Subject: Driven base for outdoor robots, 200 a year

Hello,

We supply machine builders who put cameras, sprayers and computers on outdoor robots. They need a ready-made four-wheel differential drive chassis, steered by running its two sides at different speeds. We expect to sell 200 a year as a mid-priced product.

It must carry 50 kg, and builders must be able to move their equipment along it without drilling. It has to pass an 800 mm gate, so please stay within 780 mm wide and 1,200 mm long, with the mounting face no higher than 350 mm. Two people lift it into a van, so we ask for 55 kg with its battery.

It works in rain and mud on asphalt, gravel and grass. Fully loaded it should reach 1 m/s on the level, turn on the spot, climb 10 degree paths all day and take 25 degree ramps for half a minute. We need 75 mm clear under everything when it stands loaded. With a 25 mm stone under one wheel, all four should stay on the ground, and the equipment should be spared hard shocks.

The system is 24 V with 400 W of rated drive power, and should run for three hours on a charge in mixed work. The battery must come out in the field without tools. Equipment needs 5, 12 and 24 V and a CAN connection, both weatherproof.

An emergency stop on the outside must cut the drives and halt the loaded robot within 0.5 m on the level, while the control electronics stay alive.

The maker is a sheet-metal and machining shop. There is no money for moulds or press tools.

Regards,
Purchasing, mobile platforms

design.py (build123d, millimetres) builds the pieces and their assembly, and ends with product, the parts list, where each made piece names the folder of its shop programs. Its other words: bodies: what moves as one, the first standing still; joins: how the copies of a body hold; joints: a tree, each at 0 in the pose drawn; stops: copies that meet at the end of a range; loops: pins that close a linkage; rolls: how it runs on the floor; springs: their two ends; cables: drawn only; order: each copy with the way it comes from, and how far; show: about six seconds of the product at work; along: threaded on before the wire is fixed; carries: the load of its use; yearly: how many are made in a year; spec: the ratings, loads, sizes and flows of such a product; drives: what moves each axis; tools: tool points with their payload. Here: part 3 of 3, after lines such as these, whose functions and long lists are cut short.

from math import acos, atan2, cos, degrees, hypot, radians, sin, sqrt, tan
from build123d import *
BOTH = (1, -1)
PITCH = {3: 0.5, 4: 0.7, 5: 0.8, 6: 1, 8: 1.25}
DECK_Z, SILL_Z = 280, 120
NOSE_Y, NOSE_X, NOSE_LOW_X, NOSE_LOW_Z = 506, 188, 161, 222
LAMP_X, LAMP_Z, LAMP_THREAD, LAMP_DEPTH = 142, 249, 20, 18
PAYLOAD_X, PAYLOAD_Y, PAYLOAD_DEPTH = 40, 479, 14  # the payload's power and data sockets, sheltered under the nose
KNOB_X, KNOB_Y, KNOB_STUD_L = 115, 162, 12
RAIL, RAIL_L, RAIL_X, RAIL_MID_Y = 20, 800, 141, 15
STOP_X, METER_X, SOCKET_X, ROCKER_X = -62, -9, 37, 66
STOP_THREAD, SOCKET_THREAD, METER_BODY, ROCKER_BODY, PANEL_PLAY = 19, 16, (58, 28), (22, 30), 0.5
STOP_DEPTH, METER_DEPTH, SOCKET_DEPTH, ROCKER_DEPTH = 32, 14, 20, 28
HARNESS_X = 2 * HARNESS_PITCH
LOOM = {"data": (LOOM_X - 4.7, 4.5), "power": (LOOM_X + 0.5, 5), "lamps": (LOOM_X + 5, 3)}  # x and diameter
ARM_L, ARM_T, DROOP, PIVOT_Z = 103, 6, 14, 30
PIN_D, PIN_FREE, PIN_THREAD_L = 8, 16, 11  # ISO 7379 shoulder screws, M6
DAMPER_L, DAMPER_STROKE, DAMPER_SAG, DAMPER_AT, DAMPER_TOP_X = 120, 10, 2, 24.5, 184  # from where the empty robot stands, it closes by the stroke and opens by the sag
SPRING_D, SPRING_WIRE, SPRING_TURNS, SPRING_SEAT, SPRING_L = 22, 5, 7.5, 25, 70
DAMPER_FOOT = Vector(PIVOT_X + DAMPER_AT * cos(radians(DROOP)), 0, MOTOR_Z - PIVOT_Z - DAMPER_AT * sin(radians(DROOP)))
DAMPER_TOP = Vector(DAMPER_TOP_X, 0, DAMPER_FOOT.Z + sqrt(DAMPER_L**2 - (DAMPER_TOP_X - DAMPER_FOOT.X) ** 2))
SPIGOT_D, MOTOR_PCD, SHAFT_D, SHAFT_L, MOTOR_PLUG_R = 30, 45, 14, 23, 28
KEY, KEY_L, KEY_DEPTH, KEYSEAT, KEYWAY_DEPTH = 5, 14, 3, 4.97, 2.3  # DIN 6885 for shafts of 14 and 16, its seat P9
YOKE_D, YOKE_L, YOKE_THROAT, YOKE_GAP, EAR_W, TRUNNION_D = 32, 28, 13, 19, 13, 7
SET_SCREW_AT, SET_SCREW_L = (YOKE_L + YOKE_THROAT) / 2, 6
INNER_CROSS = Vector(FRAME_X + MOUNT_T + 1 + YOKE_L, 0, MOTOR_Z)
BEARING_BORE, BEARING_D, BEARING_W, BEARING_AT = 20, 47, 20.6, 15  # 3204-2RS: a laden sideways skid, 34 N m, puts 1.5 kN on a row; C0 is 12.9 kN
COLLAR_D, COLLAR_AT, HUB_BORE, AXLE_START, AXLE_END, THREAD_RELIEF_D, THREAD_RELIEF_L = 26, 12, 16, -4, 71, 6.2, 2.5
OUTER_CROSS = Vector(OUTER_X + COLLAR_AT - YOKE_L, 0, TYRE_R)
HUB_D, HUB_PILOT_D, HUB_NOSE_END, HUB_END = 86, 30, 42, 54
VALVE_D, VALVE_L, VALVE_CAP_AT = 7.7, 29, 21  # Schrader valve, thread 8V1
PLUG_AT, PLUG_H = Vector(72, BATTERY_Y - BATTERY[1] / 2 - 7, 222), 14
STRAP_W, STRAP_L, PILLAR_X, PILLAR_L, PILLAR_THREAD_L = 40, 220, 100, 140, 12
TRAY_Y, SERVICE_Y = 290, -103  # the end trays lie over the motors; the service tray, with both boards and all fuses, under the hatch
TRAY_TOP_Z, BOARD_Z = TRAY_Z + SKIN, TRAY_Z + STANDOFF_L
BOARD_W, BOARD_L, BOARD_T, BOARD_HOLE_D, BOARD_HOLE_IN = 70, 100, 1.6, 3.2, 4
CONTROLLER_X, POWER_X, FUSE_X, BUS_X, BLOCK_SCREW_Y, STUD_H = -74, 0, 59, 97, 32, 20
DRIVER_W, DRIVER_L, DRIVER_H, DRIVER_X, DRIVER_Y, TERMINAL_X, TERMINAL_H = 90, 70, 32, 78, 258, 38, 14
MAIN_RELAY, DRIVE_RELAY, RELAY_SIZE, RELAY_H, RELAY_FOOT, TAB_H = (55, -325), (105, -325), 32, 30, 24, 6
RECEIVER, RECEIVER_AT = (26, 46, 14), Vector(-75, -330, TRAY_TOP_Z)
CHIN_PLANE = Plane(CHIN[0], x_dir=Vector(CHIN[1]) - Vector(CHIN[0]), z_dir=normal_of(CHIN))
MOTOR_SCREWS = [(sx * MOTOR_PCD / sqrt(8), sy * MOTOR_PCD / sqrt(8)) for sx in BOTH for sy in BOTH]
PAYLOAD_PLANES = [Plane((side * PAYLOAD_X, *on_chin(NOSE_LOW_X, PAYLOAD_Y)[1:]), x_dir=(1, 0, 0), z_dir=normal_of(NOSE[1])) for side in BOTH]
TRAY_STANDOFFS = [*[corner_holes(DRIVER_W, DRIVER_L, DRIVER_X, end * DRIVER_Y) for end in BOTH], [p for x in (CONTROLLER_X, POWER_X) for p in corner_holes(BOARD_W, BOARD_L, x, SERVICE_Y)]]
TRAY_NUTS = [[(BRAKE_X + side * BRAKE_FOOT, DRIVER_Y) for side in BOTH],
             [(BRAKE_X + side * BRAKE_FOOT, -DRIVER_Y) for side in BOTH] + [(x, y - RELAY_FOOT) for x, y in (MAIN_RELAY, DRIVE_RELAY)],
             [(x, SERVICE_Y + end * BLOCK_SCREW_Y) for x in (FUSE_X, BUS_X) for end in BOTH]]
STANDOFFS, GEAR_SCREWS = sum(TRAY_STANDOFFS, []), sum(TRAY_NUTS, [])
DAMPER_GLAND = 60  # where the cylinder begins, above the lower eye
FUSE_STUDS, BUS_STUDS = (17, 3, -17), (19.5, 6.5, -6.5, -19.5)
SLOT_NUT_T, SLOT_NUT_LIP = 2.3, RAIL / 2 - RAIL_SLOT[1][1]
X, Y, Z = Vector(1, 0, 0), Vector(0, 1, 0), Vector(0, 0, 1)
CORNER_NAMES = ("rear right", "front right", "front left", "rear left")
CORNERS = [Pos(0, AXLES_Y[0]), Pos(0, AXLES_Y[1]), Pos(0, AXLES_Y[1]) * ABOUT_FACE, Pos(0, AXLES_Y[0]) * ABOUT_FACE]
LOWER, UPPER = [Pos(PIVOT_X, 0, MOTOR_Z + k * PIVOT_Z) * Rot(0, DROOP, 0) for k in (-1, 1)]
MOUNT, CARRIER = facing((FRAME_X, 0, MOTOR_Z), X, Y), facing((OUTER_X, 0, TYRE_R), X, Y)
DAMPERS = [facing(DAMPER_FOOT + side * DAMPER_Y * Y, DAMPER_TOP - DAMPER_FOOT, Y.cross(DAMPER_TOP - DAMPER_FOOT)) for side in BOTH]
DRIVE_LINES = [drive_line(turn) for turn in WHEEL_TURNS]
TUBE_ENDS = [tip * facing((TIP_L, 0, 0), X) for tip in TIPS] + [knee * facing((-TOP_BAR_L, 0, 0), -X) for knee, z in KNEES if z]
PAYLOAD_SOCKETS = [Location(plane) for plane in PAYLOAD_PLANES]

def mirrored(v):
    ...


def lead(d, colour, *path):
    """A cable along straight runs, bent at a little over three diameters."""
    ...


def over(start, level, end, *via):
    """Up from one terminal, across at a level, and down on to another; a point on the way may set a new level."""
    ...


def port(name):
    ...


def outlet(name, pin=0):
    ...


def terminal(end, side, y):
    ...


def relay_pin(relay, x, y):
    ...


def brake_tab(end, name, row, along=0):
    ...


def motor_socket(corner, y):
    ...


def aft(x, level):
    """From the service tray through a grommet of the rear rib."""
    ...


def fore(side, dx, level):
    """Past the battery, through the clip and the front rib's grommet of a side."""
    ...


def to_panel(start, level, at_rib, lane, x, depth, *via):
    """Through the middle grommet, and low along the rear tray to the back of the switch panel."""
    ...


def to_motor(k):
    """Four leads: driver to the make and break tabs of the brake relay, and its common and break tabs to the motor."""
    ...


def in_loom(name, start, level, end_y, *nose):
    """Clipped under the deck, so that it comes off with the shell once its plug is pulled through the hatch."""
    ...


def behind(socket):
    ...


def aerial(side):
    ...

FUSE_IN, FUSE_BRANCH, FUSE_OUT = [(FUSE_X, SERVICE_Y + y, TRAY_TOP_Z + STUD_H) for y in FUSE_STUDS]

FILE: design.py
BUS = [(BUS_X, SERVICE_Y + y, TRAY_TOP_Z + STUD_H) for y in BUS_STUDS]
MAIN_OUT, MAIN_IN, MAIN_COIL, DRIVE_IN, DRIVE_OUT, DRIVE_COIL = [relay_pin(r, *p) for r in (MAIN_RELAY, DRIVE_RELAY) for p in ((-9, 6), (9, 6), (0, -9))]
PLUS, MINUS = [tuple(PLUG_AT + (side * 5, 0, PLUG_H)) for side in (-1, 1)]
DRIVER_PORTS = {end: (DRIVER_X, end * DRIVER_Y + 30, BOARD_Z + BOARD_T + 7) for end in BOTH}
LAMP_BACK_Y = NOSE_Y - LAMP_DEPTH

cables = [
    lead(6.3, "red", *over(PLUS, 264, FUSE_IN)),
    lead(6.3, "black", *over(MINUS, 264, BUS[0])),
    lead(6.3, "red", *over(FUSE_OUT, 246, MAIN_IN, *aft(FUSE_X, 246), (MAIN_IN[0], -250, 260))),
    lead(6.3, "red", *over(MAIN_OUT, 270, DRIVE_IN)),
    lead(5, "red", *over(DRIVE_OUT, 256, terminal(-1, 1, 5))),
    lead(5, "black", *over(BUS[3], 241, terminal(-1, 1, -5), *aft(HARNESS_X - 4, 241))),
    lead(5, "red", *over(DRIVE_OUT, 268, terminal(1, 1, 5), (126, -270), *aft(HARNESS_X + 5, 240)[::-1], *fore(1, 2.7, 240), (128, 222, 241), (128, 245))),
    lead(5, "black", *over(BUS[1], 240, terminal(1, 1, -5), (125, -88), *fore(1, -2.7, 240), (HARNESS_X - 2.7, 222, 241))),
    *[cable for k in range(4) for cable in to_motor(k)],
    lead(3, "red", *over(FUSE_BRANCH, 233, outlet("supply", -2))),
    lead(3, "black", *over(BUS[2], 238, outlet("supply", 2))),
    lead(3.5, "yellow", *over(outlet("controller"), 223, port("supply"), (-34, -159), (-70, -159))),

    lead(4, "grey", *over(port("encoder 1"), 246, motor_socket(0, 6.5), (-53, -140), *aft(-55, 246), (-10, -250, 238))),
    lead(4, "grey", *over(port("encoder 4"), 236, motor_socket(3, 6.5), *aft(-55, 236), (-36, -240), (-36, -312))),
    lead(4, "grey", *over(port("encoder 2"), 237.5, motor_socket(1, 6.5), *fore(-1, 2.5, 237.5), (-112, 300), (-30, 348), (11, 348))),
    lead(4, "grey", *over(port("encoder 3"), 237.5, motor_socket(2, 6.5), (-125, -55), *fore(-1, -2.5, 237.5), (-120, 300, 230), (-60, 306))),
    lead(4, "blue", *over(port("front driver"), 242.5, DRIVER_PORTS[1], (-120, -66), *fore(-1, -2.5, 242.5), (-105, 228, 272))),
    lead(4, "blue", *over(port("rear driver"), 241, DRIVER_PORTS[-1], *aft(-64, 241), (-60, -222, 268), (0, -228))),
    lead(3, "white", *over(port("receiver"), 240, tuple(RECEIVER_AT + (0, 15, RECEIVER[2])), *aft(-HARNESS_X, 240), (-HARNESS_X, -290))),
    aerial(1), aerial(-1),

    lead(3, "white", *over(outlet("main coil"), 246, MAIN_COIL, *aft(2, 246), (18, -235, 224), (18, -340), (18, -340, 250))),
    lead(3, "white", *over(outlet("drive coil"), 246, DRIVE_COIL, *aft(6, 246), (24, -235, 224), (24, -352), (24, -352, 250), (85, -352))),
    lead(3, "white", *over(outlet("rear brake"), 246, brake_tab(-1, "coil", -1), *aft(-6, 246), (-30, -225, 256), (-70, -236))),
    lead(3, "white", *over(outlet("front brake"), 242.5, brake_tab(1, "coil", -1), *fore(-1, 2.5, 242.5), (-100, 222, 250))),
    lead(3, "yellow", *to_panel(outlet("stop"), 234, -8, -27, STOP_X, STOP_DEPTH)),
    *[lead(1.5, colour, *to_panel(outlet("meter", pole), 234, 1.25 * pole - 3, 1.25 * pole - 19, METER_X + 6 * pole, METER_DEPTH)) for colour, pole in (("red", -1), ("black", 1))],
    *[lead(2.6, colour, *to_panel(outlet("charge", 2.5 * pole), 234, 4.5 + 2 * pole, 18 + 2 * pole, SOCKET_X + 3 * pole, SOCKET_DEPTH, (32 + 4 * pole, -152 - 0.5 * pole)))
      for colour, pole in (("red", -1), ("black", 1))],
    lead(4.5, "yellow", *to_panel(outlet("rocker"), 240, 8, 27, ROCKER_X, ROCKER_DEPTH, (30, -152))),

    in_loom("data", port("payload"), 272, 484, *behind(PAYLOAD_SOCKETS[0])),
    in_loom("power", outlet("payload"), 256, 476, *behind(PAYLOAD_SOCKETS[1])),
    in_loom("lamps", outlet("lamps"), 268, 461, (LOOM["lamps"][0], 461, LAMP_Z + 3), (-LAMP_X, LAMP_BACK_Y - 16, LAMP_Z + 3), (-LAMP_X, LAMP_BACK_Y, LAMP_Z + 3)),
    lead(3, "black", *[(side * LAMP_X, LAMP_BACK_Y - reach, LAMP_Z - 3) for side, reach in ((-1, 0), (-1, 12), (1, 12), (1, 0))]),
]


# ---------------------------------------------------------------- pieces

WHITE, BLACK, ANODISED = "#f1f2ee paint", "#1c1c1e paint", "aluminium"
SHEET, STEEL, FRAME_STEEL, AXLE_STEEL, HUB_STEEL, ALLOY = "steel DC01", "mild steel S235", "structural steel S355", "alloy steel 42CrMo4", "steel C45", "aluminium 6061-T6"


def made(material, finish, *names):
    return {name: {"folder": name.lower().replace(" ", "_"), "material": material, "finish": finish} for name in names}


def bought(what, *names, **more):
    return {name: {"bought": what, **more} for name in names}


def screws(what, *names):
    return bought(what, *names, finish="zinc steel")


def unit(what, parts):
    """The parts of one bought unit: name, material, finish, grams and threads."""
    return {name: {"bought": what, "material": material, "finish": finish, "grams": grams, **({"threads": threads} if threads else {})} for name, material, finish, grams, *threads in parts}


def thread(male, d, start, end, pitch=None):
    return {"male": male, "d": d, "pitch": pitch or PITCH[d], "from": start, "to": end}


def panel_thread(d, length, pitch=1):
    return thread(True, d, [0, 0, 0], [0, 0, -length], pitch)


def valve_thread(male):
    return thread(male, VALVE_D, [0, 0, VALVE_CAP_AT], [0, 0, VALVE_L], 0.8)


def nut_thread(d, pitch=1):
    return thread(False, d, [0, 0, 3], [0, 0, 0], pitch)


BLACK_STEEL, BLACK_PLASTIC = "blackened steel", "black plastic"
pieces = {
    **made("aluminium 5052-H32", WHITE, "Deck", "Right skirt", "Left skirt", "Nose", "Chin", "Front wall", "Tail frame", "Recess", "Rear wall", "Sill", "Switch panel", "Rear plate", "Hatch"),
    **made(STEEL, WHITE, "Rear bar", "Front bar", "Top bar", "Bar tip", "Post", "Rear stay", "Front stay", "Bumper foot", "Foot packer"),
    **made(ALLOY, WHITE, "Hatch boss"),
    **made(STEEL, BLACK, "Floor", "Rib", "Rear bulkhead", "Front bulkhead", "Damper tower", "Ledge"),
    **made(STEEL, "zinc steel", "Tower bar"),
    **made(FRAME_STEEL, BLACK, "Frame side"),
    **made(SHEET, BLACK, "Battery tray"),
    **made(SHEET, "zinc steel", "Battery strap", "Wall shim"),
    **made("aluminium 5052-H32", ANODISED, "Front tray", "Rear tray", "Service tray"),
    **made("foam", "black rubber", "Hatch gasket", "Battery pad", "Strap pad"),
    **made("aluminium 6063-T6", ANODISED, "Rail"),
    **made(ALLOY, ANODISED, "Upper arm", "Lower arm", "Pivot block", "Damper block", "Motor mount", "Carrier"),
    **made(HUB_STEEL, WHITE, "Hub"),
    **made(AXLE_STEEL, "zinc steel", "Axle"),
    **made("FR4", "green", "Controller board", "Power board"),
    **unit("planetary gear motor 24 V 100 W brushed, 50:1, 9.5 N m at 80 rpm and 7.2 A, 26 N m at 18 A, with 1000-line encoder", [
        ("Gearbox", "steel", "steel", 560, *[thread(False, 5, [x, y, 0], [x, y, -12]) for x, y in MOTOR_SCREWS]),
        ("Output shaft", "steel", "steel", 76), ("Motor", "steel", BLACK, 850), ("Encoder", "PA6", BLACK_PLASTIC, 40)]),
    **unit("short telescopic drive shaft with two universal joints, 32 across, 125 long, keyed bores 14, 40 N m", [
        ("End yoke", "steel", BLACK_STEEL, 90, thread(False, 5, [YOKE_D / 2, 0, -SET_SCREW_AT], [SHAFT_D / 2 + KEYWAY_DEPTH, 0, -SET_SCREW_AT])),
        ("Cross", "steel", BLACK_STEEL, 26), ("Sleeve yoke", "steel", BLACK_STEEL, 178), ("Spline yoke", "steel", BLACK_STEEL, 109)]),
    **unit("coil-over damper 122 between ball eyes for M8, stroke 12 to its buffer, spring 90 N/mm of free length 72.6", [
        ("Damper body", "aluminium", BLACK, 36), ("Damper rod", "steel", BLACK_STEEL, 55), ("Spring", "spring steel", BLACK, 80), ("Eye ball", "steel", "steel", 11)]),
    **unit("double-row angular contact ball bearing 3204-2RS, 20x47x20.6", [("Bearing outer ring", "steel", "steel", 115), ("Bearing inner ring", "steel", "steel", 45)]),
    **unit("pneumatic wheel 4.10/3.50-4 with tube and split rim", [
        ("Tyre", "rubber", "#1b1c20 rubber", 950), ("Outer rim", "steel", WHITE, 235), ("Inner rim", "steel", WHITE, 235),
        ("Valve", "brass", "brass", 8, valve_thread(True)), ("Valve cap", "PP", BLACK_PLASTIC, 0.4, valve_thread(False))]),
    **unit("LED lamp 12 V 2 W, M20 panel mount", [
        ("Lamp", "aluminium", "chrome", 16, panel_thread(LAMP_THREAD, LAMP_DEPTH, 1.5)), ("Lamp lens", "PC", "clear", 1)]),
    **unit("panel nut M20x1.5", [("Lamp nut", "brass", "chrome", 4, nut_thread(LAMP_THREAD, 1.5))]),
    **unit("emergency stop switch 19 mm, latching, normally closed, 24 V 5 A", [
        ("Stop switch", "stainless steel", "chrome", 35, panel_thread(STOP_THREAD, 14)), ("Stop button", "aluminium", "#a8121a paint", 12)]),
    **unit("panel nut M19x1", [("Stop switch nut", "brass", "chrome", 3, nut_thread(STOP_THREAD))]),
    **unit("battery meter 24 V with LCD, snap-in", [("Battery meter", "ABS", BLACK_PLASTIC, 18), ("Meter display", "glass", "#4fc62c plastic", 2)]),
    **unit("charging socket GX16, 2 pins, 29.4 V 5 A, with dust cap", [
        ("Charge socket", "zinc", "chrome", 14, panel_thread(SOCKET_THREAD, SOCKET_DEPTH)), ("Socket cap", "rubber", "black rubber", 3)]),
    **unit("sealed panel socket M16 with lead, 4 contacts, T-coded to IEC 61076-2-111, 12 A", [("Power socket", "PA6", BLACK_PLASTIC, 6, panel_thread(SOCKET_THREAD, PAYLOAD_DEPTH))]),
    **unit("sealed panel socket M16 with lead, 5 contacts, for CAN and serial data", [("Data socket", "PA6", BLACK_PLASTIC, 6, panel_thread(SOCKET_THREAD, PAYLOAD_DEPTH))]),
    **unit("panel nut M16x1", [("Socket nut", "brass", "chrome", 3, nut_thread(SOCKET_THREAD))]),
    **unit("rocker switch KCD4, 24 V 16 A, snap-in, with splash boot", [
        ("Main switch", "PA6", BLACK_PLASTIC, 14), ("Rocker", "PC", "#b3201c plastic", 3), ("Rocker boot", "silicone", "clear", 2)]),
    **unit("two-channel brushed motor driver module 10 to 48 V, 20 A a channel, with current limit, current outputs and overvoltage braking", [
        ("Motor driver", "FR4", "#1f7a3a plastic", 50), ("Driver heat sink", "aluminium", BLACK, 55)]),
    **unit("lithium battery pack 24 V 40 Ah, 80 A, with protection board and thermistor", [("Battery", "PVC", "#1f4fc4 plastic", 6000)]),
    **unit("XT90 plug 90 A", [("Battery plug", "PA6", "#e8c020 plastic", 8)]),
    **unit("power relay 100 A, coil 24 V", [("Relay", "PA6", BLACK_PLASTIC, 55)]),
    **unit("flange relay with two changeover contacts 30 A, coil 24 V", [("Brake relay", "PA6", BLACK_PLASTIC, 80)]),
    **unit("covered fuse holder 32 V with MIDI fuse 80 A and a branch with blade fuse 7.5 A", [("Fuse holder", "PA6", BLACK_PLASTIC, 45)]),
    **unit("bus bar 100 A, four M5 studs", [("Bus bar", "brass", "brass", 60)]),
    **unit("radio receiver 2.4 GHz 5 V with two aerial leads", [("Receiver", "ABS", BLACK_PLASTIC, 15)]),
    **unit("low lobed knob 22 with stud M5x12", [("Hatch knob", "PA6", BLACK_PLASTIC, 5, thread(True, 5, [0, 0, 0], [0, 0, -KNOB_STUD_L]))]),
    **unit("slot nut M4 for slot 6", [("Slot nut", "steel", "zinc steel", 2, thread(False, 4, [0, 0, SLOT_NUT_T], [0, 0, -1.2]))]),
    **unit("shoulder screw ISO 7379 8x20 M6 with locking patch", [("Pivot screw", "steel", BLACK_STEEL, 15, thread(True, 6, [0, 0, 0], [0, 0, -PIN_THREAD_L]))]),
    **unit("shoulder screw ISO 7379 8x25 M6 with locking patch", [("Root screw", "steel", BLACK_STEEL, 17, thread(True, 6, [0, 0, 0], [0, 0, -PIN_THREAD_L]))]),
    **unit("hexagon spacer M5x140, male and female", [("Strap pillar", "aluminium", ANODISED, 21, thread(False, 5, [0, 0, 0], [0, 0, PILLAR_THREAD_L]),
                                                       thread(True, 5, [0, 0, PILLAR_L], [0, 0, PILLAR_L + PILLAR_THREAD_L]))]),
    **unit("flanged bronze bush 8x10x15", [("Pivot bush", "bronze", "bronze", 4)]),
    **unit("heavy washer DIN 7349 8.4", [("Axle washer", "steel", "zinc steel", 9)]),
    **unit("parallel key DIN 6885 A 5x5x14", [("Key", "steel", "steel", 2.5)]),
    **unit("circlip DIN 472 47x1.75", [("Circlip", "spring steel", BLACK_STEEL, 7.5)]),
    **unit("rubber grommet for a 30 hole", [("Rib grommet", "rubber", "black rubber", 2)]),
    **unit("self-adhesive EPDM sponge tape 10x3, for a frame side", [("Side seal", "foam", "black rubber", 4)]),
    **unit("self-adhesive EPDM sponge tape 10x3, for the rear bulkhead", [("Rear seal", "foam", "black rubber", 1.3)]),
    **unit("self-adhesive EPDM sponge tape 10x3, for the front bulkhead", [("Front seal", "foam", "black rubber", 1.3)]),
    **unit("self-adhesive flat cable clip 16", [("Loom clip", "PA6", BLACK_PLASTIC, 1.5)]),
    **unit("ribbed plug for tube 21 x 1.5", [("Tube plug", "TPE", BLACK_PLASTIC, 1.3)]),
    **unit("P-clip 11 for M4", [("Power clip", "PA6", BLACK_PLASTIC, 1.5)]), **unit("P-clip 14 for M4", [("Signal clip", "PA6", BLACK_PLASTIC, 2)]),
    **unit("rubber grommet for a 50 hole", [("Tray grommet", "rubber", "black rubber", 3)]),
    **unit("rubber grommet for a 5 hole", [("Antenna grommet", "rubber", "black rubber", 0.1)]),
    # screws in tapped metal and clinch nuts go in with thread-locking compound; the others have nylon-insert nuts
    **bought("CLINCH M6", "Mount nut"), **bought("CLINCH M5", "Bumper nut", "Sill nut"), **bought("CLINCH M4", "Tray nut"),
    **bought("STUD M5x12", "Strap stud"), **bought("STANDOFF M3x8", "Standoff"),
    **bought("ISO4762 M8x30", "Eye screw"), **screws("ISO4762 M6x16", "Mount screw"), **screws("ISO4762 M6x20", "Wheel bolt"), **screws("ISO4762 M5x30", "Block screw"),
    **screws("ISO4762 M5x16", "Bumper screw"), **screws("ISO4762 M4x8", "Panel screw", "Switchgear screw"),
    **screws("ISO10642 M5x14", "Motor screw"), **screws("ISO10642 M5x30", "Waist screw"), **bought("ISO4026 M5x6", "Set screw"),
    **screws("ISO7380 M5x8", "Sill screw"), **screws("ISO7380 M4x6", "Tray screw", "Clip screw"), **screws("ISO7380 M4x8", "Rail screw"), **bought("NYLON M4", "Sealing washer"),
    **screws("ISO7380 M3x6", "Board screw"), **bought("ISO7380 M3x6", "Rear wall screw"),
    **bought("DIN315 M5", "Strap nut"), **bought("ISO7040 M5", "Block nut"), **bought("ISO7040 M6", "Wheel nut"), **bought("ISO7040 M8", "Axle nut"),
}
pieces["Axle"]["threads"] = [thread(True, 8, [0, 0, AXLE_END], [0, 0, HUB_END - 0.5 + THREAD_RELIEF_L])]


# ---------------------------------------------------------------- bodies, joints and order


def named(piece, *numbers):
    return [f"{piece}-{n}" for n in numbers]


def first(piece, count):
    return named(piece, *range(1, count + 1))


def put(copies, way=Z, travel=40, **more):
    return {"put": copies, "from": [round(v, 4) for v in Vector(way).normalized()], "travel": travel, **more}


def group(name, steps, way, travel):
    return [{"group": name, "steps": steps}, put([f"@{name}"], way, travel)]


def pairs(firsts, seconds, how):
    """Each of the first copies joined to its own second one, or all of them to a single one."""
    return [[a, b, how] for a, b in zip(firsts, seconds * len(firsts) if len(seconds) == 1 else seconds)]


def arm_angle(closed):
    """How far the lower arm has risen when the dampers have closed by so much."""
    reach = DAMPER_TOP - LOWER.position
    at = lambda length: acos((reach.length**2 + DAMPER_AT**2 - length**2) / (2 * reach.length * DAMPER_AT))
    return round(degrees(at(DAMPER_L) - at(DAMPER_L - closed)), 1)


TRAVEL = [arm_angle(-DAMPER_SAG), arm_angle(DAMPER_STROKE)]
EACH_CORNER = {"Mount nut": 4, "Mount screw": 4, "Motor screw": 4, "End yoke": 2, "Cross": 2, "Key": 3, "Set screw": 2, "Damper block": 2, "Pivot block": 6, "Pivot bush": 8,
               "Block screw": 12, "Waist screw": 4, "Block nut": 16, "Root screw": 2, "Pivot screw": 6, "Eye ball": 4, "Eye screw": 4, "Damper body": 2, "Damper rod": 2, "Spring": 2,
               "Wheel bolt": 4, "Wheel nut": 4}
bodies = {"frame": ["Floor-1"]}
joins, joints, loops, stops, springs, drives, tower_steps, corner_steps, wheel_steps = [], [], [], [], [], [], [], [], []

for k, (name, corner, line) in enumerate(zip(CORNER_NAMES, CORNERS, DRIVE_LINES)):

    def own(piece, *which):
        count = EACH_CORNER.get(piece, 1)
        return named(piece, *[k * count + n + 1 for n in which or range(count)])

    def point(p):
        return [round(v, 4) for v in (corner * Pos(Vector(p))).position]

    def way(v):
        return Vector(point(v)) - corner.position

    def joint(moves, on, at, axis, kind="hinge", **more):
        return {"name": f"{name} {moves}", "type": kind, "on": on if on == "frame" else f"{name} {on}", "moves": f"{name} {moves}", "at": point(at), "axis": list(way(axis)), **more}

    def loop(a, b, at, axis):
        return {"between": [f"{name} {a}", f"{name} {b}"], "at": point(at), "axis": list(way(axis))}

    lower_blocks, upper_blocks = own("Damper block") + own("Pivot block", 0, 1), own("Pivot block", 2, 3, 4, 5)
    lower_half, fork_end, waist = range(8), range(8, 12), range(12, 16)
    moving = {
        "lower arm": own("Lower arm") + lower_blocks + own("Pivot bush", 0, 1, 2, 3) + own("Block screw", *lower_half) + own("Block nut", *lower_half) + own("Eye ball", 0, 1) + own("Eye screw", 0, 1),
        "upper arm": own("Upper arm") + upper_blocks + own("Pivot bush", 4, 5, 6, 7) + own("Block screw", *fork_end) + own("Waist screw") + own("Block nut", *fork_end, *waist),
        "carrier": own("Carrier") + own("Bearing outer ring") + own("Circlip") + own("Pivot screw", 0, 1, 4, 5),
        "wheel": sum([own(p) for p in ("Axle", "Bearing inner ring", "Hub", "Outer rim", "Inner rim", "Tyre", "Valve", "Valve cap", "Wheel bolt", "Wheel nut", "Axle washer", "Axle nut")], [])
        + own("End yoke", 1) + own("Key", 1, 2) + own("Set screw", 1),
        "motor": own("Output shaft") + own("End yoke", 0) + own("Key", 0) + own("Set screw", 0),
        "inner cross": own("Cross", 0), "sleeve": own("Sleeve yoke"), "spline": own("Spline yoke"), "outer cross": own("Cross", 1),
        **{f"damper {n + 1}": own("Damper body", n) + own("Spring", n) for n in (0, 1)}, **{f"damper rod {n + 1}": own("Damper rod", n) for n in (0, 1)}}
    bodies.update({f"{name} {part}": copies for part, copies in moving.items()})

    forward = X * (-1 if k < 2 else 1)  # a positive turn rolls the robot forward
    joints += [
        joint("lower arm", "frame", LOWER.position, -Y, range=TRAVEL),
        joint("upper arm", "frame", UPPER.position, -Y),
        joint("carrier", "lower arm", (LOWER * Pos(ARM_L, 0)).position, Y),
        joint("wheel", "carrier", CARRIER.position + X * (BEARING_AT + BEARING_W / 2), forward),
        joint("motor", "frame", MOUNT.position, forward),
        joint("inner cross", "motor", INNER_CROSS, line["end pin"]),
        joint("sleeve", "inner cross", INNER_CROSS, line["mid pin"]),
        joint("spline", "sleeve", (INNER_CROSS + OUTER_CROSS) / 2, line["along"], "slide"),
        joint("outer cross", "spline", OUTER_CROSS, line["mid pin"])]
    loops.append(loop("upper arm", "carrier", (UPPER * Pos(ARM_L, 0)).position, Y))
    loops += [loop("outer cross", "wheel", OUTER_CROSS + line["end pin"] * side * (YOKE_GAP + YOKE_D) / 4, line["end pin"]) for side in BOTH]  # a trunnion in each ear
    for n, damper in enumerate(DAMPERS):
        top, rod = f"damper {n + 1}", f"damper rod {n + 1}"
        on_axis = lambda z: (damper * Pos(0, 0, z)).position
        joints += [joint(top, "frame", on_axis(DAMPER_L), Y), joint(rod, top, on_axis(DAMPER_GLAND), DAMPER_TOP - DAMPER_FOOT, "slide")]
        loops.append(loop(rod, "lower arm", on_axis(0), Y))
        springs.append({"copy": own("Spring", n)[0], "from": [f"{name} {top}", point(on_axis(SPRING_SEAT + SPRING_L))], "to": [f"{name} {rod}", point(on_axis(SPRING_SEAT))]})
    stops += [{"joint": f"{name} lower arm", "at": end, "between": own("Damper rod", 0) + own("Damper body", 0)} for end in TRAVEL]
    drives.append({"joint": f"{name} wheel", "by": own("Gearbox") + own("Output shaft"), "rated": 9.5, "peak": 26, "speed": 517, "brake": False})

    side_plate = named("Frame side", 1 if k < 2 else 2)
    joins += pairs(own("Valve"), own("Outer rim"), "press")  # the valve belongs to the inner tube, whose air holds it and the tyre on the rim
    joins += (pairs(own("Damper tower"), side_plate, "weld") + pairs(own("Mount nut"), side_plate, "press") + pairs(own("Pivot bush"), lower_blocks + upper_blocks, "press")
              + pairs(own("Bearing outer ring"), own("Carrier"), "press") + pairs(own("Bearing inner ring"), own("Axle"), "press") + pairs(own("Circlip"), own("Carrier"), "snap")
              + pairs(own("Key"), own("Output shaft") + 2 * own("Axle"), "press"))

    out, key_side, normal = way(X), way(line["key side"]), way(Plane(LOWER).z_dir)

    def both_sides(piece, *numbers, travel=60):
        """Those on the corner's +y side go in from there, then the others."""
        return [put(own(piece, *numbers[n::2]), way(Y) * side, travel) for n, side in enumerate(BOTH)]

    def arm_steps(plate, blocks, bushes, half, side):
        bushed = [step for n, block in enumerate(blocks) for step in group(f"{name} {plate} block {n + 1}".lower(), [
            {"put": [block]}, put(own("Pivot bush", bushes + n), way(Y) * -BOTH[n % 2], 20)], normal * side, 30)]
        return [{"put": own(plate)}, *bushed, put(own("Block screw", *half), -normal), put(own("Block nut", *half), normal, 15)]

    corner_steps += [
        *group(f"{name} gearmotor", [{"put": own("Gearbox") + own("Motor") + own("Encoder") + own("Output shaft")}, put(own("Motor mount"), out), put(own("Motor screw"), out),
                                     put(own("Key", 0), key_side, 10)], out, 170),
        put(own("Mount screw"), out),
        *group(f"{name} drive shaft", [{"put": own("End yoke") + own("Cross") + own("Sleeve yoke") + own("Spline yoke")}, put(own("Set screw", 1), key_side, 15)], out, 40),
        put(own("Set screw", 0), key_side, 15),
        # the axle is pressed home on the bench; the outer set screw is tightened through the carrier once that is on
        *group(f"{name} bearing", [{"put": own("Carrier")}, put(own("Bearing outer ring") + own("Bearing inner ring"), out), put(own("Circlip"), out, 15),
                                    *group(f"{name} axle", [{"put": own("Axle")}, put(own("Key", 1), key_side, 10)], -out, 90)], out, 40),
        *group(f"{name} lower wishbone", arm_steps("Lower arm", lower_blocks, 0, lower_half, 1), -Z, 50),
        *both_sides("Root screw", 0, 1), *both_sides("Pivot screw", 0, 1),
        *group(f"{name} upper wishbone", arm_steps("Upper arm", upper_blocks, 4, fork_end, -1) + [put(own("Waist screw"), normal), put(own("Block nut", *waist), -normal)], normal, 16),
        *both_sides("Pivot screw", 2, 3, 4, 5),
        put(own("Tower bar"), out),
        *[put(own("Damper body", n) + own("Damper rod", n) + own("Spring", n) + own("Eye ball", n, n + 2), way(Y) * side, 35) for n, side in enumerate(BOTH)],
        *both_sides("Eye screw", 0, 1, 2, 3, travel=38)]
    tower_steps.append(put(own("Damper tower"), out))
    wheel_steps += [
        put(own("Key", 2), key_side, 10),
        *group(f"{name} hub", [{"put": own("Tyre") + own("Outer rim") + own("Inner rim") + own("Valve") + own("Valve cap")}, put(own("Hub"), out, 60), put(own("Wheel bolt"), -out), put(own("Wheel nut"), out)], out, 90),
        put(own("Axle washer"), out), put(own("Axle nut"), out)]

# Frame, shell and bumpers are MIG or TIG welded in jigs; the shell's seams are ground flush before it is coated.
SIDES, RIBS, BULKHEADS, SKIRT_COPIES = first("Frame side", 2), first("Rib", 2), ["Rear bulkhead-1", "Front bulkhead-1"], ["Right skirt-1", "Left skirt-1"]
TRAYS = ["Front tray-1", "Rear tray-1", "Service tray-1"]
joins += pairs(SIDES + RIBS + BULKHEADS + ["Battery tray-1"], ["Floor-1"], "weld") + [[a, b, "weld"] for a in RIBS + BULKHEADS for b in SIDES]
joins += pairs(SKIRT_COPIES + ["Nose-1", "Tail frame-1"], ["Deck-1"], "weld") + [[a, b, "weld"] for a in ("Nose-1", "Tail frame-1", "Front wall-1") for b in SKIRT_COPIES]
joins += pairs(first("Chin", 2), SKIRT_COPIES, "weld") + [[a, b, "weld"] for a in first("Chin", 2) for b in ("Nose-1", "Front wall-1")] + pairs(first("Sill", 2), SKIRT_COPIES, "weld")
joins += pairs(first("Ledge", 6), named("Frame side", 1, 1, 1, 2, 2, 2), "weld") + pairs(first("Hatch boss", 4), ["Deck-1"], "weld")
joins += [["Battery plug-1", "Battery-1", "press"]]  # its sprung contacts hold it
joins += pairs(first("Lamp lens", 2) + ["Meter display-1"], first("Lamp", 2) + ["Battery meter-1"], "glue")  # they come fixed in their units
joins += [["Front wall-1", "Nose-1", "weld"], ["Recess-1", "Tail frame-1", "weld"], ["Rear wall-1", "Recess-1", "weld"]]
joins += (pairs(named("Bumper nut", 1, 2, 3, 4), BULKHEADS[:1], "press") + pairs(named("Bumper nut", 5, 6, 7, 8), BULKHEADS[1:], "press") + pairs(first("Strap stud", 2), ["Floor-1"], "press")
          + pairs(first("Sill nut", 4), named("Sill", 1, 1, 2, 2), "press")
          + pairs(first("Rib grommet", 7) + first("Tray grommet", 2), 2 * RIBS[:1] + 5 * RIBS[1:] + TRAYS[:2], "snap")
          + pairs(["Battery meter-1", "Main switch-1"] + first("Antenna grommet", 2), ["Switch panel-1"], "snap")
          + pairs(["Hatch gasket-1", "Battery pad-1", "Strap pad-1", "Receiver-1"], ["Hatch-1", "Battery tray-1", "Battery strap-1", "Rear tray-1"], "glue")  # self-adhesive foam and tape
          + pairs(first("Side seal", 2) + ["Rear seal-1", "Front seal-1"], SIDES + BULKHEADS, "glue") + pairs(first("Loom clip", 3), ["Deck-1"], "glue"))

tray_steps = []
for k, tray in enumerate(TRAYS):
    standoffs, nuts = named("Standoff", *[STANDOFFS.index(p) + 1 for p in TRAY_STANDOFFS[k]]), named("Tray nut", *[GEAR_SCREWS.index(p) + 1 for p in TRAY_NUTS[k]])
    joins += pairs(standoffs + nuts, [tray], "press")
    tray_steps += group(tray[:-2].lower(), [{"put": [tray]}, put(standoffs + nuts, -Z, 12)], Z, 90)

bumper_steps = []
for k, end in enumerate(("Rear", "Front")):
    bar, stays, out = [f"{end} bar-1"], first(f"{end} stay", 2), Y * (2 * k - 1)
    posts, tops, feet, packers = [named(piece, 2 * k + 1, 2 * k + 2) for piece in ("Post", "Top bar", "Bumper foot", "Foot packer")]
    tips = named("Bar tip", *range(4 * k + 1, 4 * k + 5))
    joins += pairs(posts + stays + tips[:2], bar, "weld") + pairs(tops, posts, "weld") + pairs(tips[2:], tops, "weld") + pairs(feet, stays, "weld")
    plugs = [*range(4 * k, 4 * k + 4), 8 + 2 * k, 9 + 2 * k]
    joins += pairs(named("Tube plug", *[n + 1 for n in plugs]), tips + tops, "press")
    bumper_steps += [put(packers, out),
                     *group(f"{end} bumper".lower(), [{"put": bar}, put(stays, -out), put(feet, -out), put(posts), put(tops),
                                                      *[put(tips[n::2], X * side * (2 * k - 1)) for n, side in enumerate(BOTH)],
                                                      *[put([f"Tube plug-{n + 1}"], Plane(TUBE_ENDS[n]).z_dir, 15) for n in plugs]], out, 60),
                     put(named("Bumper screw", *range(4 * k + 1, 4 * k + 5)), out, 20)]


def clinched(plate, nuts, way):
    """A flat plate takes its clinch parts under the press, before it is welded in."""
    return group(f"{plate} clinched".lower(), [{"put": [plate]}, put(nuts, way, 10)], Z, 40)


frame_steps = [
    {"put": ["Floor-1"]}, put(first("Strap stud", 2), -Z, 15), put(["Battery tray-1"]), put(RIBS),
    *clinched(SIDES[0], first("Mount nut", 8), -X), *clinched(SIDES[1], named("Mount nut", *range(9, 17)), X),
    *clinched(BULKHEADS[0], first("Bumper nut", 4), Y), *clinched(BULKHEADS[1], named("Bumper nut", 5, 6, 7, 8), -Y),
    put(named("Ledge", 1, 2, 3), -X), put(named("Ledge", 4, 5, 6), X), *tower_steps,
    put(first("Rib grommet", 7), Y, 10),
    put(["Power clip-1", "Signal clip-1"], Z, 70), put(["Clip screw-1"], -X), put(["Clip screw-2"], X)]

electric_steps = [
    *tray_steps, put(first("Tray grommet", 2), Z, 10), put(first("Tray screw", 12), Z, 90),
    *[put([f"Motor driver-{n}", f"Driver heat sink-{n}"], Z, 90) for n in (1, 2)],
    put(["Controller board-1", "Power board-1"], Z, 90), put(first("Board screw", 16), Z, 90),
    put(first("Relay", 2) + first("Brake relay", 2) + ["Fuse holder-1", "Bus bar-1", "Receiver-1"], Z, 90), put(first("Switchgear screw", 10), Z, 90),
    put(["Battery pad-1"], Z, 170), put(first("Strap pillar", 2), Z, 170),
    *group("switch panel", [{"put": ["Switch panel-1"]}, put(["Stop switch-1", "Stop button-1"], -Y), put(["Stop switch nut-1"], Y), put(["Charge socket-1", "Socket cap-1"], -Y), put(["Socket nut-1"], Y),
                            put(["Battery meter-1", "Meter display-1"], -Y), put(["Main switch-1", "Rocker-1", "Rocker boot-1"], -Y), put(first("Antenna grommet", 2), -Y, 10)], -Y, 50),
    put(first("Panel screw", 4), -Y, 15), put(first("Side seal", 2) + ["Rear seal-1", "Front seal-1"], Z, 15)]

shell_steps = [
    *group("shell", [
        {"put": ["Deck-1"]}, put(["Right skirt-1"], -Z), put(["Left skirt-1"], -Z), put(["Nose-1"], Y),
        put(["Chin-1"], CHIN_PLANE.z_dir), put(["Chin-2"], mirrored(CHIN_PLANE.z_dir)), put(["Front wall-1"], -Z),
        put(["Tail frame-1"], -Y), put(["Recess-1"], Y), put(["Rear wall-1"], Y),
        *[step for n in (1, 2) for step in group(f"sill {n}", [{"put": [f"Sill-{n}"]}, put(named("Sill nut", 2 * n - 1, 2 * n), Z, 10)], -Z, 40)],
        put(first("Hatch boss", 4), Z, 20),
        *[put([f"Lamp-{n}", f"Lamp lens-{n}"], Y) for n in (1, 2)], put(first("Lamp nut", 2), -Y, 150),
        put(["Data socket-1", "Power socket-1"], PAYLOAD_PLANES[0].z_dir, 20), put(named("Socket nut", 2, 3), -PAYLOAD_PLANES[0].z_dir, 20), put(first("Loom clip", 3), -Z, 15),
        *[step for n in (0, 1) for step in group(f"rail {n + 1}", [{"put": [f"Rail-{n + 1}"]}, *[put([f"Slot nut-{4 * n + m}"], Y, RAIL_L) for m in (1, 2, 3, 4)]], Z, 30)],
        put(first("Sealing washer", 8), -Z, 15), put(first("Rail screw", 8), -Z, 15)], Z, 220),
    put(first("Sill screw", 4), -Z, 15), put(first("Rear wall screw", 7), -Y, 12), put(["Rear plate-1"], -Y), put(first("Wall shim", 2), -Z, 70)]

closing_steps = [
    put(["Battery-1"], Z, 180), put(["Battery plug-1"], Z, 80),
    *group("strap", [{"put": ["Battery strap-1"]}, put(["Strap pad-1"], -Z, 15)], Z, 40), put(first("Strap nut", 2), Z, 40),
    *group("hatch", [{"put": ["Hatch-1"]}, put(["Hatch gasket-1"], -Z, 10)], Z, 40), put(first("Hatch knob", 4), Z, 25)]


def drive(turn, bumps, seconds):
    moves = {f"{name} wheel": turn for name in CORNER_NAMES} | {f"{name} lower arm": bump for name, bump in zip(CORNER_NAMES, bumps)}
    return {"move": moves, "seconds": seconds}


LEVEL = (0, 0, 0, 0)
product = {
    "name": "Four-wheel skid-steer robot chassis with independent suspension",
    "yearly": 200,
    "pieces": pieces, "bodies": bodies, "joins": joins, "joints": joints, "loops": loops, "stops": stops, "springs": springs, "drives": drives, "cables": cables,
    "rolls": {"along": [0, 1, 0], "wheels": [[f"{name} wheel", f"Tyre-{k + 1}"] for k, name in enumerate(CORNER_NAMES)], "driven_by": "rear right wheel"},
    "tools": [{"on": "Rail-1", "at": [0, 0, DECK_Z + RAIL], "payload_kg": 50}],
    "carries": [{"on": first("Rail", 2), "newtons": 490}],
    "order": frame_steps + corner_steps + electric_steps + shell_steps + bumper_steps + wheel_steps + closing_steps,
    "show": [drive(180, LEVEL, 1.3), drive(270, (0, 20, 20, 0), 0.8), drive(360, (20, 0, 0, 20), 0.8), drive(450, LEVEL, 0.8), drive(0, LEVEL, 2.3)],
    "spec": {"size": [700, 1100, 300], "grams": 55000, "volts": 24, "watts": 400, "run_hours": 3},
}
